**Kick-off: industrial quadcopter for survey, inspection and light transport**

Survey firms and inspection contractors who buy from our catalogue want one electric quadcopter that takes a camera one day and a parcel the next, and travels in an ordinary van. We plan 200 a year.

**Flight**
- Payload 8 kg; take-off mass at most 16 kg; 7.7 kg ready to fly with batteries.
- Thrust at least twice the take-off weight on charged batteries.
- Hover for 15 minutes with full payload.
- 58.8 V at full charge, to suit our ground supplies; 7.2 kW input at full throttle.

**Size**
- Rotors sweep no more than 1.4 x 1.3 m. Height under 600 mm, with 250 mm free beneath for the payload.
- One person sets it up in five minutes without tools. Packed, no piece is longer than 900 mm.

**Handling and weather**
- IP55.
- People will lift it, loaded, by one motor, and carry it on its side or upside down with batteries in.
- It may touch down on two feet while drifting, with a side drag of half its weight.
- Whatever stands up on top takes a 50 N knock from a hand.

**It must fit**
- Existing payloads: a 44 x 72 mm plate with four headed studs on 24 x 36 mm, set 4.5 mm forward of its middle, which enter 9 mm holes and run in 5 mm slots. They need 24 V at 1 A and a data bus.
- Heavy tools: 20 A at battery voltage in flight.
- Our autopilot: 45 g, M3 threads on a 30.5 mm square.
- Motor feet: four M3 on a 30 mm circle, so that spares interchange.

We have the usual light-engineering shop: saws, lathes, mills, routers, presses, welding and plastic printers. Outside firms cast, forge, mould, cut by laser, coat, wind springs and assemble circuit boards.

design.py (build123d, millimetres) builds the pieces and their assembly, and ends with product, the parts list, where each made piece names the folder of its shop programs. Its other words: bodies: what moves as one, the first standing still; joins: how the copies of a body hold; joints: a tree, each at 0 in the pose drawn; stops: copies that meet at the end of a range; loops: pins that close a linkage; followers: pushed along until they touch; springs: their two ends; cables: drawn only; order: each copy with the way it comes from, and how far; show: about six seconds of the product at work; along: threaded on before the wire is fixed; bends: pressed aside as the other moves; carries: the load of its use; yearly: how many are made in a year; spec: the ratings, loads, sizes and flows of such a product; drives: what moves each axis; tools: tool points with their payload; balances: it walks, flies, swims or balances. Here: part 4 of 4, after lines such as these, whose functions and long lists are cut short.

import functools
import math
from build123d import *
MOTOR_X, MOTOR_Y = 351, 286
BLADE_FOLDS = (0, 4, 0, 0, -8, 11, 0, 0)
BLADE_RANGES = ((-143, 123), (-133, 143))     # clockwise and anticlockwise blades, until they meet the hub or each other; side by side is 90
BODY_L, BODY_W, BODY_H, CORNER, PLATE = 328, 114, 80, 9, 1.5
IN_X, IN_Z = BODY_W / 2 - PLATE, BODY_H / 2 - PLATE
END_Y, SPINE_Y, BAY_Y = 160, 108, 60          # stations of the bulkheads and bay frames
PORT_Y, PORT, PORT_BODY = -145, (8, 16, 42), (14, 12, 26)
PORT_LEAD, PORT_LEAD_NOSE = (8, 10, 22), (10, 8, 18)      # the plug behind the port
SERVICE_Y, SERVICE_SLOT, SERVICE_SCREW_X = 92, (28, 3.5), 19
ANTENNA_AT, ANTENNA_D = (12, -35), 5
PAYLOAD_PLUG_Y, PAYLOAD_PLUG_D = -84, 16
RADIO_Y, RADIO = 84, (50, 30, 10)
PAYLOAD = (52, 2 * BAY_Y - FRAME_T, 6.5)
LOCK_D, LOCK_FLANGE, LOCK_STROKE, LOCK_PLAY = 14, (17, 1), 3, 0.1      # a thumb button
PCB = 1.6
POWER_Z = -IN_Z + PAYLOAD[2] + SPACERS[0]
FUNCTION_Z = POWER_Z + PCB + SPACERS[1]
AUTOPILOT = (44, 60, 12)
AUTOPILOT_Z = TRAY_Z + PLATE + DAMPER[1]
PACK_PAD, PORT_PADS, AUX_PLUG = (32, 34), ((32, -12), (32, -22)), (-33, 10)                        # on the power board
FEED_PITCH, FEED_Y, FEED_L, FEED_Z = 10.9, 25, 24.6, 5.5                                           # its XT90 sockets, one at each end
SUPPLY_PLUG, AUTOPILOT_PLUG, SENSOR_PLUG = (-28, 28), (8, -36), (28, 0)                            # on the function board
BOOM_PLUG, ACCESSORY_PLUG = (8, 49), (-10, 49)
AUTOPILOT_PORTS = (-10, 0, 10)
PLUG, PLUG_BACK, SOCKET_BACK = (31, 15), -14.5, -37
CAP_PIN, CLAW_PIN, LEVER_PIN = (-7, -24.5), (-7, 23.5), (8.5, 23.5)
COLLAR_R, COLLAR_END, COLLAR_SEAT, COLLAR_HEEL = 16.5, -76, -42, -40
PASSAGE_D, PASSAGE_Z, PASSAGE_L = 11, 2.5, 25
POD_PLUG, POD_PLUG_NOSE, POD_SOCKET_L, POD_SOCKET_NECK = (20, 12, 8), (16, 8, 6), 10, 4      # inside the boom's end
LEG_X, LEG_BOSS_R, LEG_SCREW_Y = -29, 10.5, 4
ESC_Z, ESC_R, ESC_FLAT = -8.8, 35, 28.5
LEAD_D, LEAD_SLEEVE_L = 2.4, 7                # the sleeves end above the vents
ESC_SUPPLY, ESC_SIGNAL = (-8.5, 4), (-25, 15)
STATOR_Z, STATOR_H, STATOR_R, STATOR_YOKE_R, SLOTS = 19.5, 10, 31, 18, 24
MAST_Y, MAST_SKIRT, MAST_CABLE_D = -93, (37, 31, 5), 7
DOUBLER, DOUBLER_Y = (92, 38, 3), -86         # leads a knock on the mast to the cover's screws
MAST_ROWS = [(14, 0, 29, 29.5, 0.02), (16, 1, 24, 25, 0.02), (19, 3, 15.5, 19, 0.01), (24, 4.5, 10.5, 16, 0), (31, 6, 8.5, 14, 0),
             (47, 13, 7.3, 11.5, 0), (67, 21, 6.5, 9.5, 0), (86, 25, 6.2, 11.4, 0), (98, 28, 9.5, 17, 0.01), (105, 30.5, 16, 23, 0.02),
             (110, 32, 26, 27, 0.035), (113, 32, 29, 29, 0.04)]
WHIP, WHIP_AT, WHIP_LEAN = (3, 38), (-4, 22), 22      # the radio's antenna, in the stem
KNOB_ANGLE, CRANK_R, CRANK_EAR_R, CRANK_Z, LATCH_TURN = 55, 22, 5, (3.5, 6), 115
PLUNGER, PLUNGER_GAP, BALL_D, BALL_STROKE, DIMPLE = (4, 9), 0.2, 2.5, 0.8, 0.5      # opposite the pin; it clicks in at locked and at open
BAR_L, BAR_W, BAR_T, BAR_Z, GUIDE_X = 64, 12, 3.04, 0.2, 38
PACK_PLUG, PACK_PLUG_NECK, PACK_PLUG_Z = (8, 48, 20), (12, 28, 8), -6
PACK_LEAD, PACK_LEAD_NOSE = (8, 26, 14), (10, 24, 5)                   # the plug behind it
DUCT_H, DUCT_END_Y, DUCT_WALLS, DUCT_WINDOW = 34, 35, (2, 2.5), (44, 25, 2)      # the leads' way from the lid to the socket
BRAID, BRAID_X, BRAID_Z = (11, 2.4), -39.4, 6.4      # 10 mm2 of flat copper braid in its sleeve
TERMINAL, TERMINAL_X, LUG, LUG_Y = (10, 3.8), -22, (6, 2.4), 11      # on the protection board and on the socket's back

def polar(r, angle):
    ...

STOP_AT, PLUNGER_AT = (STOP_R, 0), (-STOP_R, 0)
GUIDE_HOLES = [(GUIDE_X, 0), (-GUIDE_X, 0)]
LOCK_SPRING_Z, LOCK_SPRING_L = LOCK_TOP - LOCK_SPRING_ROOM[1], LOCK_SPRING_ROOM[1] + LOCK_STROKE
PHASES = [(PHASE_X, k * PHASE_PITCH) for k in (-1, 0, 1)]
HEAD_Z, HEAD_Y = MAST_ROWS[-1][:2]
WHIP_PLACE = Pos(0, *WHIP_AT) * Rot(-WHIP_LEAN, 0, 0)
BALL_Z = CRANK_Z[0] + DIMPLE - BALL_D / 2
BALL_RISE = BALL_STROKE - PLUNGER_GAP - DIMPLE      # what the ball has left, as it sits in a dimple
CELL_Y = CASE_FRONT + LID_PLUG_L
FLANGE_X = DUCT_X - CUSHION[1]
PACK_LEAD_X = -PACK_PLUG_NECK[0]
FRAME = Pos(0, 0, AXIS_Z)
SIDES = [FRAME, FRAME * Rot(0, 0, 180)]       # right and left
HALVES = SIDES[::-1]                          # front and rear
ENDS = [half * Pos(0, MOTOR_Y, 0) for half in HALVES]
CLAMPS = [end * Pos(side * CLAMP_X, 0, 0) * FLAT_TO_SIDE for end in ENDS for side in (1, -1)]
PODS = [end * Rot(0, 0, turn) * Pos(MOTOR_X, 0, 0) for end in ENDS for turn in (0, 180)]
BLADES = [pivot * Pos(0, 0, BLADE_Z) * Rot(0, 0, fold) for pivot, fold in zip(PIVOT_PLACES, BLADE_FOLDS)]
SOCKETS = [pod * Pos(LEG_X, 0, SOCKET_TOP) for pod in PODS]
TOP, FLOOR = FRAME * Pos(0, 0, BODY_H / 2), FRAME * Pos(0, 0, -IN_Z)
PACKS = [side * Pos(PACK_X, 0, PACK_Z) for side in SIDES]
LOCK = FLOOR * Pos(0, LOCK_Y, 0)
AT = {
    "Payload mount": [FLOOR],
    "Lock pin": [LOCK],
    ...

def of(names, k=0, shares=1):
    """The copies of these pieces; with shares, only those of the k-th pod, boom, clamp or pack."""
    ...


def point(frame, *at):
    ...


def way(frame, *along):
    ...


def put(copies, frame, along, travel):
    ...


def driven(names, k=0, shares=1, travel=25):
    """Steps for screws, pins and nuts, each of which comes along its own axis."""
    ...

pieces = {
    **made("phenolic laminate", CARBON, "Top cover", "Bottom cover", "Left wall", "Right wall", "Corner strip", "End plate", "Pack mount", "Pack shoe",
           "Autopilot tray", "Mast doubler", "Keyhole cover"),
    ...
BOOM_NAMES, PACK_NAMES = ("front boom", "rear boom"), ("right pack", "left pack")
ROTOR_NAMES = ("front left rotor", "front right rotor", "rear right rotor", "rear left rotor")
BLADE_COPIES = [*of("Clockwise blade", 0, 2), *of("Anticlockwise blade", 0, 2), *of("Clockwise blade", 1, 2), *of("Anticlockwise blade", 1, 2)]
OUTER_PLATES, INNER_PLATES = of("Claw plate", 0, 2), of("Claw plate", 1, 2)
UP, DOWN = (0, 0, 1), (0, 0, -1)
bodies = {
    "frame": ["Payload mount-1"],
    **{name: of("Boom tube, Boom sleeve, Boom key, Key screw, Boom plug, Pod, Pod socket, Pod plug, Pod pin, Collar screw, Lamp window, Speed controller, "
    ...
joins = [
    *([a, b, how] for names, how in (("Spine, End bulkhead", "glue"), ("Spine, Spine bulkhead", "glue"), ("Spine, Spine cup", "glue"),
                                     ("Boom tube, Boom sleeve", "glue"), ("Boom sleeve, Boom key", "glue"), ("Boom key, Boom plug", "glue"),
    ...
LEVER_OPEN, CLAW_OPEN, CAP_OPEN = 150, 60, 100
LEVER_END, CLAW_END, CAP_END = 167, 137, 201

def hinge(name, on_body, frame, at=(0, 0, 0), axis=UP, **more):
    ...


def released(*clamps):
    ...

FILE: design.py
joints = [
    *({"name": name, "type": "slide", "on": "frame", "moves": name, "at": point(ENDS[k], 0, 0, 0), "axis": way(ENDS[k], 0, 1, 0), "range": [0, 60],
       "comes_out": True, "after": released(2 * k, 2 * k + 1), "holds_by": [f"Clamp pad-{2 * k + 1}", f"Boom tube-{k + 1}"]} for k, name in enumerate(BOOM_NAMES)),
    *({"name": f"leg {n}", "type": "slide", "on": BOOM_NAMES[k // 2], "moves": f"leg {n}", "at": point(socket, 0, 0, 0), "axis": DOWN, "range": [0, 25],
       "comes_out": True, "lifted": True, "holds_by": [f"Leg socket-{n}", f"Leg-{n}"]} for k, socket in enumerate(SOCKETS) for n in [k + 1]),
    *(hinge(name, BOOM_NAMES[k // 2], PODS[k], (0, 0, STATOR_Z)) for k, name in enumerate(ROTOR_NAMES)),
    *(hinge(f"blade {k + 1}", ROTOR_NAMES[k // 2], BLADES[k], range=[end - fold for end in BLADE_RANGES[k // 2 % 2]],
            holds_by=[f"Upper blade washer-{k + 1}", BLADE_COPIES[k]]) for k, fold in enumerate(BLADE_FOLDS)),
    *(joint for k, clamp in enumerate(CLAMPS) for n in [k + 1] for joint in (
        hinge(f"claw {n}", "frame", clamp, (*CLAW_PIN, 0), range=[0, CLAW_END], after={f"lever {n}": LEVER_OPEN}, holds_by=[f"Clamp lever-{n}", f"Clamp cap-{n}"]),
        hinge(f"lever {n}", f"claw {n}", clamp, (*LEVER_PIN, 0), range=[0, LEVER_END], holds_by=[f"Clamp catch-{n}", f"Clamp lever-{n}"]),
        hinge(f"cap {n}", "frame", clamp, (*CAP_PIN, 0), DOWN, range=[0, CAP_END], after={f"lever {n}": LEVER_OPEN, f"claw {n}": CLAW_OPEN},
              holds_by=[f"Clamp lever-{n}", f"Clamp cap-{n}"]))),
    hinge("knob", "frame", TOP, range=[0, LATCH_TURN], holds_by=["Detent ball-1", "Latch knob-1"]),
    {"name": "detent", "type": "slide", "on": "frame", "moves": "detent", "at": point(TOP, *PLUNGER_AT, BALL_Z), "axis": UP,
     "range": [BALL_RISE - BALL_STROKE, BALL_RISE]},
    {"name": "payload pin", "type": "slide", "on": "frame", "moves": "payload pin", "at": point(LOCK, 0, 0, 0), "axis": UP, "range": [0, LOCK_STROKE]},
    *(hinge(f"bar {k + 1}", "knob", place) for k, place in enumerate(AT["Latch bar"])),
    *({"name": name, "type": "slide", "on": "frame", "moves": name, "at": point(SIDES[k], BODY_W / 2, 0, 0), "axis": UP, "range": [0, 60],
       "comes_out": True, "after": {"knob": LATCH_TURN}, "holds_by": "hand"} for k, name in enumerate(PACK_NAMES)),      # once lifted; when down, the bars lock them
    hinge("flap", "frame", AT["Port flap"][0], range=[-90, 0], holds_by=["Power port-1", "Port flap-1"]),
]


def cable(d, colour, body, frame, *stations):
    return {"d": d, "finish": f"{colour} rubber", "through": [[body, point(frame, *at), way(frame, *Vector(along).normalized())] for at, along in stations]}


# Rails: two 7S packs in series give 58.8 V, 144 A peak with a 20 A tool, at the power board; the function board makes 5 V 1 A, 12 V 1 A and 24 V 1 A from its fused tap.
# Each motor: its pod's speed controller (58.8 V, 31 A in, 35 A out), by three phase leads; the controller measures the current, holds it to 35 A and its feed's to 31 A,
# and trips at 60 A. It also drives the pod's lamp. As on such craft, the motors' feeds have no fuse but the packs' 150 A.
# Each controller: 2.5 mm2 pair and a signal lead from the boom's plug, by the plug in the boom's end.
# Each saddle socket: 6 mm2 pair (62 A) with an XT90 plug for the power board, and a 230 mm signal lead from the function board.
# Packs (144 A peak) and power port (58.8 V, 90 A peak, on a 70 A fuse): 10 mm2 pigtails of the power board, plugged in and screwed behind the walls.
# In each pack: two 10 mm2 flat braids and the thermistor's lead, from the protection board through the case's duct to the socket.
# Autopilot (5 V, IMU, barometer), radio (12 V) and payload socket (24 V, a CAN bus of its own): function board. GNSS and compass (5 V) and service socket: autopilot.
# Pack thermistors, by two pins of the pack plugs, and each pack's voltage: function board. Antenna: radio. There is no brake, encoder or fan.
# Stop: disarming, or the radio's cut held for 0.1 s, pulls down the enable line. That, or a trip, clears a latch in the controller, which holds
# its gate drivers' shutdown pins low: all six switches open, and the rotor runs free.
# A radio that is lost or restarts leaves the line up, and the autopilot flies home.
POLES = ((1, "red"), (-1, "black"))
X, Y, NX, NY = (1, 0, 0), (0, 1, 0), (-1, 0, 0), (0, -1, 0)
POWER_TOP, FUNCTION_TOP, ESC_TOP, PORTS_Z = POWER_Z + PCB, FUNCTION_Z + PCB, ESC_Z + PCB, AUTOPILOT_Z + 6
PLUGS_Z, PORTS_Y, MAST_Z = FUNCTION_TOP + 2.5, AUTOPILOT[1] / 2 + 3, BODY_H / 2
BOOM_MIDDLE = -MOTOR_X                        # seen from a pod
POD_PLUG_X, POD_SOCKET_X = COLLAR_SEAT - POD_SOCKET_L - POD_PLUG[2], COLLAR_SEAT + POD_SOCKET_NECK
PACK_LEAD_BACK, PORT_LEAD_X = BODY_W / 2 + PACK_LEAD_X - PACK_LEAD[0], BODY_W / 2 - PORT_BODY[0] - PORT_LEAD[0] / 2


def boom_leads(k):
    """From the boom's plug through its window and along the tube to pod k's plug; from the pod's socket to its controller and motor."""
    inward, boom = -1 if k % 2 == 0 else 1, BOOM_NAMES[k // 2]
    for s, colour in POLES:
        yield cable(3.2, colour, boom, PODS[k], ((BOOM_MIDDLE - s * inward * 9, inward * -PLUG_BACK, 3 * inward), (0, -inward, 0)),
                    ((BOOM_MIDDLE + 40, s * 2.5, 3 * inward), X), ((POD_PLUG_X - 50, s * 7, -7), X), ((POD_PLUG_X, s * 5, PASSAGE_Z), X))
        yield cable(3.2, colour, boom, PODS[k], ((POD_SOCKET_X, s * 2, PASSAGE_Z - 1.5), X), ((LEG_X + LEG_BOSS_R + 0.5, s * 2, PASSAGE_Z - 0.5), X),
                    ((ESC_SUPPLY[0], s * ESC_SUPPLY[1], ESC_TOP), DOWN))
    yield cable(2, "grey", boom, PODS[k], ((BOOM_MIDDLE + 2, inward * -PLUG_BACK, 0), (0, -inward, 0)), ((BOOM_MIDDLE + 30, inward * 5, 0), X),
                ((POD_PLUG_X - 50, 0, 9), X), ((POD_PLUG_X, 0, PASSAGE_Z), X))
    yield cable(2, "grey", boom, PODS[k], ((POD_SOCKET_X, 0, PASSAGE_Z + 2.5), X), ((LEG_X + LEG_BOSS_R - 1, 0, PASSAGE_Z + 3), X),
                ((-13.5, 6, PASSAGE_Z + 4.3), Y), ((-19, 13, PASSAGE_Z + 3), (-1, 0.4, -0.3)), ((*ESC_SIGNAL, ESC_TOP + 4), DOWN))
    for x, y in PHASES:
        yield cable(LEAD_D, "black", boom, PODS[k], ((x, y, ESC_TOP), UP), ((x, y, STATOR_Z - 2.5), UP))


def pack_lead(k, d, colour, z):
    """From the board's terminal round the block's corner, along the duct, and with slack through its window to the socket's back."""
    bend, y = 3 * BRAID[1], CELL_Y - TERMINAL[1] - d / 2
    return cable(d, colour, PACK_NAMES[k], PACKS[k], ((TERMINAL_X, y, z), NX), ((BRAID_X + bend, y, z), NX), ((BRAID_X, y + bend, z), Y),
                 ((BRAID_X, 2 - DUCT_WINDOW[0] / 2, z), Y), ((FLANGE_X + LUG[1] / 2, LUG_Y - LUG[0] / 2, z), Y))


cables = [
    *(pack_lead(k, *lead) for k in range(2) for lead in (*((BRAID[1], colour, s * BRAID_Z) for s, colour in POLES), (1.5, "grey", 0))),

    *(cable(5.5, colour, "frame", side, ((PACK_LEAD_BACK + PACK_LEAD[0] / 2, s * PACK_LEAD[1] / 2, PACK_PLUG_Z + 3), (0, s, 0)),
            ((PACK_PAD[0], s * PACK_PAD[1], POWER_TOP), DOWN)) for side in SIDES for s, colour in POLES),
    *(cable(1.5, "grey", "frame", side, ((PACK_LEAD_BACK, 0, PACK_PLUG_Z + 4), NX), ((*SENSOR_PLUG, PLUGS_Z), NX)) for side in SIDES),
    *(cable(4.4, colour, "frame", half, ((s * FEED_PITCH / 2, FEED_Y + FEED_L, POWER_TOP + FEED_Z), Y), ((s * 8, RADIO_Y - 10, POWER_TOP + FEED_Z), Y),
            ((s * 10, 150, -4), Y), ((s * 10, MOTOR_Y + SOCKET_BACK, 0), Y)) for half in HALVES for s, colour in POLES),
    *(cable(3, "grey", "frame", half, ((*BOOM_PLUG, PLUGS_Z), Y), ((0, 150, 2), Y), ((0, MOTOR_Y + SOCKET_BACK, 0), Y)) for half in HALVES),
    *(lead for k in range(4) for lead in boom_leads(k)),
    *(cable(5.5, colour, "frame", FRAME, ((PORT_LEAD_X, PORT_Y + PORT_LEAD[1] / 2, s * 6), Y), ((PORT_LEAD_X + 1, -SPINE_Y, s * 8), Y),
            ((x, y - bend, POWER_TOP + 8 + bend), Y), ((x, y, POWER_TOP + 8), DOWN), ((x, y, POWER_TOP), DOWN))
      for (s, colour), (x, y), bend in zip(POLES, PORT_PADS, (26, 19))),
    cable(2.5, "red", "frame", FRAME, ((*AUX_PLUG, POWER_TOP + 7), UP), ((SUPPLY_PLUG[0] - 9, SUPPLY_PLUG[1] - 9, PLUGS_Z - 2), (0, 1, 0.4)),
          ((*SUPPLY_PLUG, PLUGS_Z + 1), X)),
    cable(2.5, "grey", "frame", FRAME, ((*AUTOPILOT_PLUG, FUNCTION_TOP + 4), UP), ((AUTOPILOT_PORTS[1], -PORTS_Y - 9, PORTS_Z - 8.5), UP),
          ((AUTOPILOT_PORTS[1], -PORTS_Y, PORTS_Z), Y)),
    cable(2.5, "black", "frame", FRAME, ((AUTOPILOT_PORTS[0], -PORTS_Y, PORTS_Z), NY), ((0, MAST_Y + 15, PORTS_Z), NY), ((0, MAST_Y, IN_Z), UP),
          *(((0, MAST_Y + b[1], MAST_Z + b[0]), (0, c[1] - a[1], c[0] - a[0])) for a, b, c in zip(MAST_ROWS[3:8], MAST_ROWS[4:], MAST_ROWS[5:])),
          ((0, MAST_Y + HEAD_Y, MAST_Z + HEAD_Z), UP)),
    cable(2.5, "grey", "frame", FRAME, ((AUTOPILOT_PORTS[1], PORTS_Y, PORTS_Z), Y), ((0, SERVICE_Y - 10, PORTS_Z - 1), Y), ((0, SERVICE_Y, IN_Z - 5), UP)),
    cable(2.5, "grey", "frame", FRAME, ((*ACCESSORY_PLUG, PLUGS_Z), Y), ((-18, RADIO_Y - 8, RADIO[2] - IN_Z), DOWN)),
    cable(2.5, "grey", "frame", HALVES[0], ((*ACCESSORY_PLUG, PLUGS_Z), Y), ((-14, -PAYLOAD_PLUG_Y - 12, -4), (0, 1, -0.8)), ((0, -PAYLOAD_PLUG_Y, 10 - IN_Z), DOWN)),
    cable(1.2, "brown", "frame", FRAME, ((20, RADIO_Y, RADIO[2] - IN_Z), UP), ((30, BAY_Y - 10, PORTS_Z - 5), NY), ((30, -28, PORTS_Z), NY),
          ((ANTENNA_AT[0] + 7, ANTENNA_AT[1] - 1, PORTS_Z + 3), NX), ((*ANTENNA_AT, IN_Z - 5), UP)),
    cable(1.2, "brown", "frame", FRAME, ((-20, RADIO_Y + 8, RADIO[2] - IN_Z), UP), ((-30, BAY_Y - 10, PORTS_Z - 5), NY), ((-30, -BAY_Y, PORTS_Z - 5), NY),
          ((0, MAST_Y - 3.2, IN_Z - DOUBLER[2]), UP), ((0, MAST_Y - 3.2, MAST_Z), UP),
          ((0, MAST_Y + WHIP_AT[0] - 4, MAST_Z + WHIP_AT[1] - 10), (0, *polar(1, 90 - WHIP_LEAN))),
          ((0, MAST_Y + WHIP_AT[0], MAST_Z + WHIP_AT[1]), (0, *polar(1, 90 - WHIP_LEAN)))),
]

# A pack's socket comes with its braids, which are led through the window and out along the duct; the cells slide in past them, and they are
# soldered to the protection board before the lid. Each lead plug is held behind its wall while the wall's socket is pushed onto it from outside.
# Pigtails are soldered to the power board on the bench. A controller takes its signal plug and is threaded on its five wires as it goes in,
# and they are soldered from below before the pad. The boom's harness hangs out of the tube's end, and is plugged in before the pod slides on.
order = [{"group": f"blade {k}", "steps": [{"put": of("Blade liner", k, 8)}, put([blade], FRAME, UP, 10)]} for k, blade in enumerate(BLADE_COPIES)]
for k in range(4):
    upper, lower = of("Bearing outer ring, Bearing inner ring", 2 * k, 8), of("Bearing outer ring, Bearing inner ring", 2 * k + 1, 8)
    one = lambda names: of(names, k, 4)
    order += [
        {"group": f"bell {k}", "steps": [{"put": one("Motor lid")}, put(one("Motor shaft"), FRAME, UP, 35), put(one("Magnet ring"), FRAME, DOWN, 30)]},
        {"group": f"drive {k}", "steps": [
            {"put": one("Motor base")}, put(upper, FRAME, DOWN, 30), put(one("Outer spacer, Inner spacer"), FRAME, DOWN, 25), put(lower, FRAME, DOWN, 15),
            put(one("Preload washer"), FRAME, DOWN, 10), put(one("Pod"), FRAME, DOWN, 30), *driven("Motor screw", k, 4, 35), *driven("Lead sleeve", k, 4),
            put(one("Pod socket"), PODS[k], NX, 45),
            put(one("Stator"), FRAME, UP, 25), put([f"@bell {k}"], FRAME, UP, 35),
            put(one("Shaft washer"), FRAME, DOWN, 30), *driven("Shaft screw", k, 4, 35), put(one("Lamp window"), FRAME, DOWN, 20),
            put(one("Speed controller"), FRAME, DOWN, 20), put(one("Thermal pad"), FRAME, DOWN, 15), put(one("Pod cover"), FRAME, DOWN, 15),
            *driven("Cover screw", k, 4), put(one("Leg socket"), FRAME, DOWN, 15), *driven("Leg socket screw", k, 4, 35),
            put(one("Pod plug"), PODS[k], NX, 35)]},
        {"group": f"cap {k}", "steps": [{"put": one("Clamp cap")}, put(one("Clamp pad"), CLAMPS[k], NX, 5)]},
        {"group": f"claw {k}", "steps": [{"put": [OUTER_PLATES[k]]}, *driven("Claw pin", k, 4)]},
        {"group": f"leg {k}", "steps": [{"put": one("Leg")}, put(one("Leg ferrule"), FRAME, DOWN, 20), put(one("Foot"), FRAME, DOWN, 20)]},
    ]
for k, end in enumerate(ENDS):
    one = lambda names: of(names, k, 2)
    pair = (2 * k, 2 * k + 1)
    order += [
        {"group": f"boom {k}", "steps": [
            {"put": one("Boom tube")}, put(one("Boom sleeve"), end, X, 400), put(one("Boom key"), end, NY, 20), *driven("Key screw", k, 2),
            put(one("Boom plug"), end, NY, 20), *(put([f"@drive {i}"], PODS[i], X, 45) for i in pair), *driven("Pod pin, Collar screw", k, 2)]},
        {"group": f"spine {k}", "steps": [
            {"put": one("Spine")}, put(one("Spine cup"), end, Y, 35), *driven("Spine screw", k, 2), put(one("End plate"), end, NY, 70),
            put(one("End bulkhead"), end, NY, 70), *driven("End screw", k, 2, 15), put(one("Vent baffle"), end, NY, 10), put(one("Vent filter"), end, NY, 10),
            put(one("Spine bulkhead"), end, NY, 15), *driven("Spine pin", k, 2),
            put(one("Saddle beam"), end, Y, 20), *driven("Beam screw", k, 2), put(one("Boom socket"), end, Y, 25), *driven("Socket screw, Seat dowel", k, 2),
            *(put(of("Clamp seat", i, 4), PODS[i], X, 15) for i in pair), *driven("Seat screw", k, 2)]},
        {"group": f"pack {k}", "steps": [
            {"put": one("Pack case")}, put(one("Pack pad"), PACKS[k], NY, 170), *driven("Shoe insert", k, 2), put(one("Socket cushion"), PACKS[k], NX, 15),
            put(one("Pack socket"), PACKS[k], NX, 25), put(one("Pack shoe"), PACKS[k], NX, 15), *driven("Shoe screw", k, 2),
            put(one("Cell block"), PACKS[k], NY, 170), put(one("Pack lid"), PACKS[k], NY, 15), *driven("Lid screw", k, 2)]},
    ]
order += [
    {"group": "autopilot", "steps": [{"put": of("Autopilot")}, put(of("Damper"), FRAME, DOWN, 10), put(of("Autopilot tray"), FRAME, DOWN, 15), *driven("Damper nut")]},
    {"group": "mast", "steps": [{"put": of("Mast")}, *driven("Mast insert"), put(of("Antenna"), WHIP_PLACE, DOWN, 70),
                                put(of("GNSS module"), FRAME, UP, 15), put(of("Mast cap"), FRAME, UP, 15)]},
    {"group": "knob", "steps": [{"put": of("Latch knob")}, *driven("Knob insert"), put(of("Knob seal"), FRAME, DOWN, 10)]},
    {"group": "top", "steps": [
        {"put": of("Top cover")}, put(of("Latch bush, Service socket, Antenna socket, Mast doubler"), FRAME, DOWN, 15), *driven("Service screw"),
        put(of("Latch bar"), FRAME, UP, 10),
        put(["@knob"], FRAME, UP, 15), *(put(of(name), FRAME, DOWN, 10) for name in ("Thrust washer", "Knob spring", "Knob washer")),
        *driven("Knob screw, Crank bush"), *driven("Crank screw"), put(of("Mast gasket"), FRAME, UP, 10), put(["@mast"], FRAME, UP, 10), *driven("Mast screw")]},
    {"group": "bottom", "steps": [{"put": of("Bottom cover")}, put(of("Radio, Payload socket, Drain filter"), FRAME, UP, 15)]},
    *({"group": f"wall {k}", "steps": [{"put": [wall]}, *driven("Breather membrane", k, 2)]} for k, wall in enumerate(of("Right wall, Left wall"))),
    {"put": of("Payload mount")}, *(put(of(name), FRAME, UP, 15) for name in ("Lock pin", "Lock spring", "Keyhole cover")),
    *(put(of("Bay frame", k, 2), half, Y, 10) for k, half in enumerate(HALVES)), *driven("Frame screw"),
    *(put(of(name), FRAME, UP, 80) for name in ("Short spacer", "Power board", "Long spacer", "Function board", "Tray spacer")),
    put(["@autopilot"], FRAME, UP, 40), *driven("Tray screw"),
    put(["@wall 0"], FRAME, X, 20), put(["Pack mount-1"], FRAME, X, 15), *driven("Mount screw", 0, 2),
    *(put([f"@spine {k}"], FRAME, NX, 150) for k in range(2)), *driven("Wall screw", 0, 2),
    put(["@wall 1"], FRAME, NX, 20), put(["Pack mount-2"], FRAME, NX, 15), *driven("Mount screw, Wall screw", 1, 2),
    *(step for k, side in enumerate(SIDES) for step in (
        put(of("Pack lead plug", k, 2), FRAME, UP, 70), put(of("Pack plug", k, 2), side, X, 25), *driven("Plug screw", k, 2))),
    put(of("Port lead plug"), FRAME, UP, 70), put(of("Power port, Port flap"), FRAME, X, 25), *driven("Port screw"),
    *driven("Corner strip"), *driven("Strip screw"),
    put(["@bottom"], FRAME, DOWN, 20), *driven("Bottom screw"),
    *(put([f"@pack {k}"], FRAME, UP, 100) for k in range(2)),
    put(of("Latch yoke"), FRAME, UP, 15), *driven("Yoke screw, Stop pin"), put(of("Detent plunger, Detent ball"), FRAME, UP, 15),
    put(["@top"], FRAME, UP, 20), *driven("Top screw, Guide stud"),
    *(step for k, end in enumerate(ENDS) for step in (
        put([f"@boom {k}"], end, Y, 40), put([f"@cap {2 * k}", f"@cap {2 * k + 1}"], end, Y, 30), *driven("Cap pin", k, 2), *driven("Cap washer", k, 2, 8),
        *driven("Cap nut", k, 2, 8), put(of("Clamp lever", k, 2), end, Y, 20),
        *(step for i in (2 * k, 2 * k + 1) for step in (put([f"@claw {i}"], PODS[i], X, 25), put([INNER_PLATES[i]], PODS[i], NX, 10))),
        *driven("Claw washer", k, 2, 8), *driven("Claw nut", k, 2, 8), put(of("Clamp catch", k, 2), end, DOWN, 15), *driven("Catch screw", k, 2))),
    put([f"@leg {k}" for k in range(4)], FRAME, DOWN, 30), *driven("Leg clamp screw"),
    *(put(of(name), FRAME, UP, 20) for name in ("Propeller hub", "Hub screw", "Pivot bush", "Lower blade washer")),
    put([f"@blade {k}" for k in range(8)], FRAME, UP, 20),
    *(put(of(name), FRAME, UP, 20) for name in ("Upper blade washer", "Blade spring", "Hub bridge", "Pivot screw")),
]


def spin(turns):
    return {name: 360 * turns * (1 if k % 2 else -1) for k, name in enumerate(ROTOR_NAMES)}


def folded(angle):
    return {f"blade {k + 1}": angle * (1 if k % 2 else -1) - fold for k, fold in enumerate(BLADE_FOLDS)}


product = {
    "name": "Industrial quadcopter",
    "yearly": 200,
    "pieces": pieces,
    "bodies": bodies,
    "joins": joins,
    "joints": joints,
    "stops": [*({"joint": name, "at": 0, "between": [f"Pack shoe-{k + 1}", f"Pack mount-{k + 1}"]} for k, name in enumerate(PACK_NAMES)),
              {"joint": "knob", "at": 0, "between": ["Latch knob-1", "Stop pin-1"]},
              {"joint": "payload pin", "at": 0, "between": ["Lock pin-1", "Payload mount-1"]},
              {"joint": "payload pin", "at": LOCK_STROKE, "between": ["Lock pin-1", "Keyhole cover-1"]}],
    "springs": [{"copy": "Lock spring-1", "from": ["frame", point(LOCK, 0, 0, PAYLOAD[2])], "to": ["payload pin", point(LOCK, 0, 0, LOCK_SPRING_Z)]}],
    "followers": [{"joint": "detent", "between": ["Detent ball-1", "Latch knob-1"], "toward": 1}],
    "bends": [list(pair) for pair in zip(of("Clamp catch"), of("Clamp lever"))],
    "loops": [{"between": [f"bar {k + 1}", "frame"], "type": "slot", "at": point(TOP, x, y, BAR_Z + BAR_T / 2), "axis": UP, "along": X} for k, (x, y) in enumerate(GUIDE_HOLES)],
    "drives": [{"joint": name, "by": of("Stator, Magnet ring", k, 4), "rated": 1.2, "peak": 2.5, "speed": 38400} for k, name in enumerate(ROTOR_NAMES)],
    "tools": [{"on": "Payload mount-1", "at": point(FLOOR, 0, 0, -PLATE), "payload_kg": 8}],
    "carries": [{"on": ["Payload mount-1"], "newtons": 80}],
    "balances": True,
    "cables": cables,
    "order": order,
    "show": [{"move": {**folded(75), "knob": LATCH_TURN}, "seconds": 1}, {"move": {**folded(0), "knob": 0, "flap": -90}, "seconds": 1},
             {"move": spin(1), "seconds": 1.2}, {"move": spin(9), "seconds": 3, "steady": True}],
    # IP55: sealed seams, shaft and sockets above, vents behind baffles and mesh, coated boards, filtered drains in each bay, and drains in the pods
    "spec": {"grams": 7700, "volts": 58.8, "watts": 7200, "ip": 55, "size": [None, None, 514], "mates": [["Motor base-1", "PCD 30"]]},
}
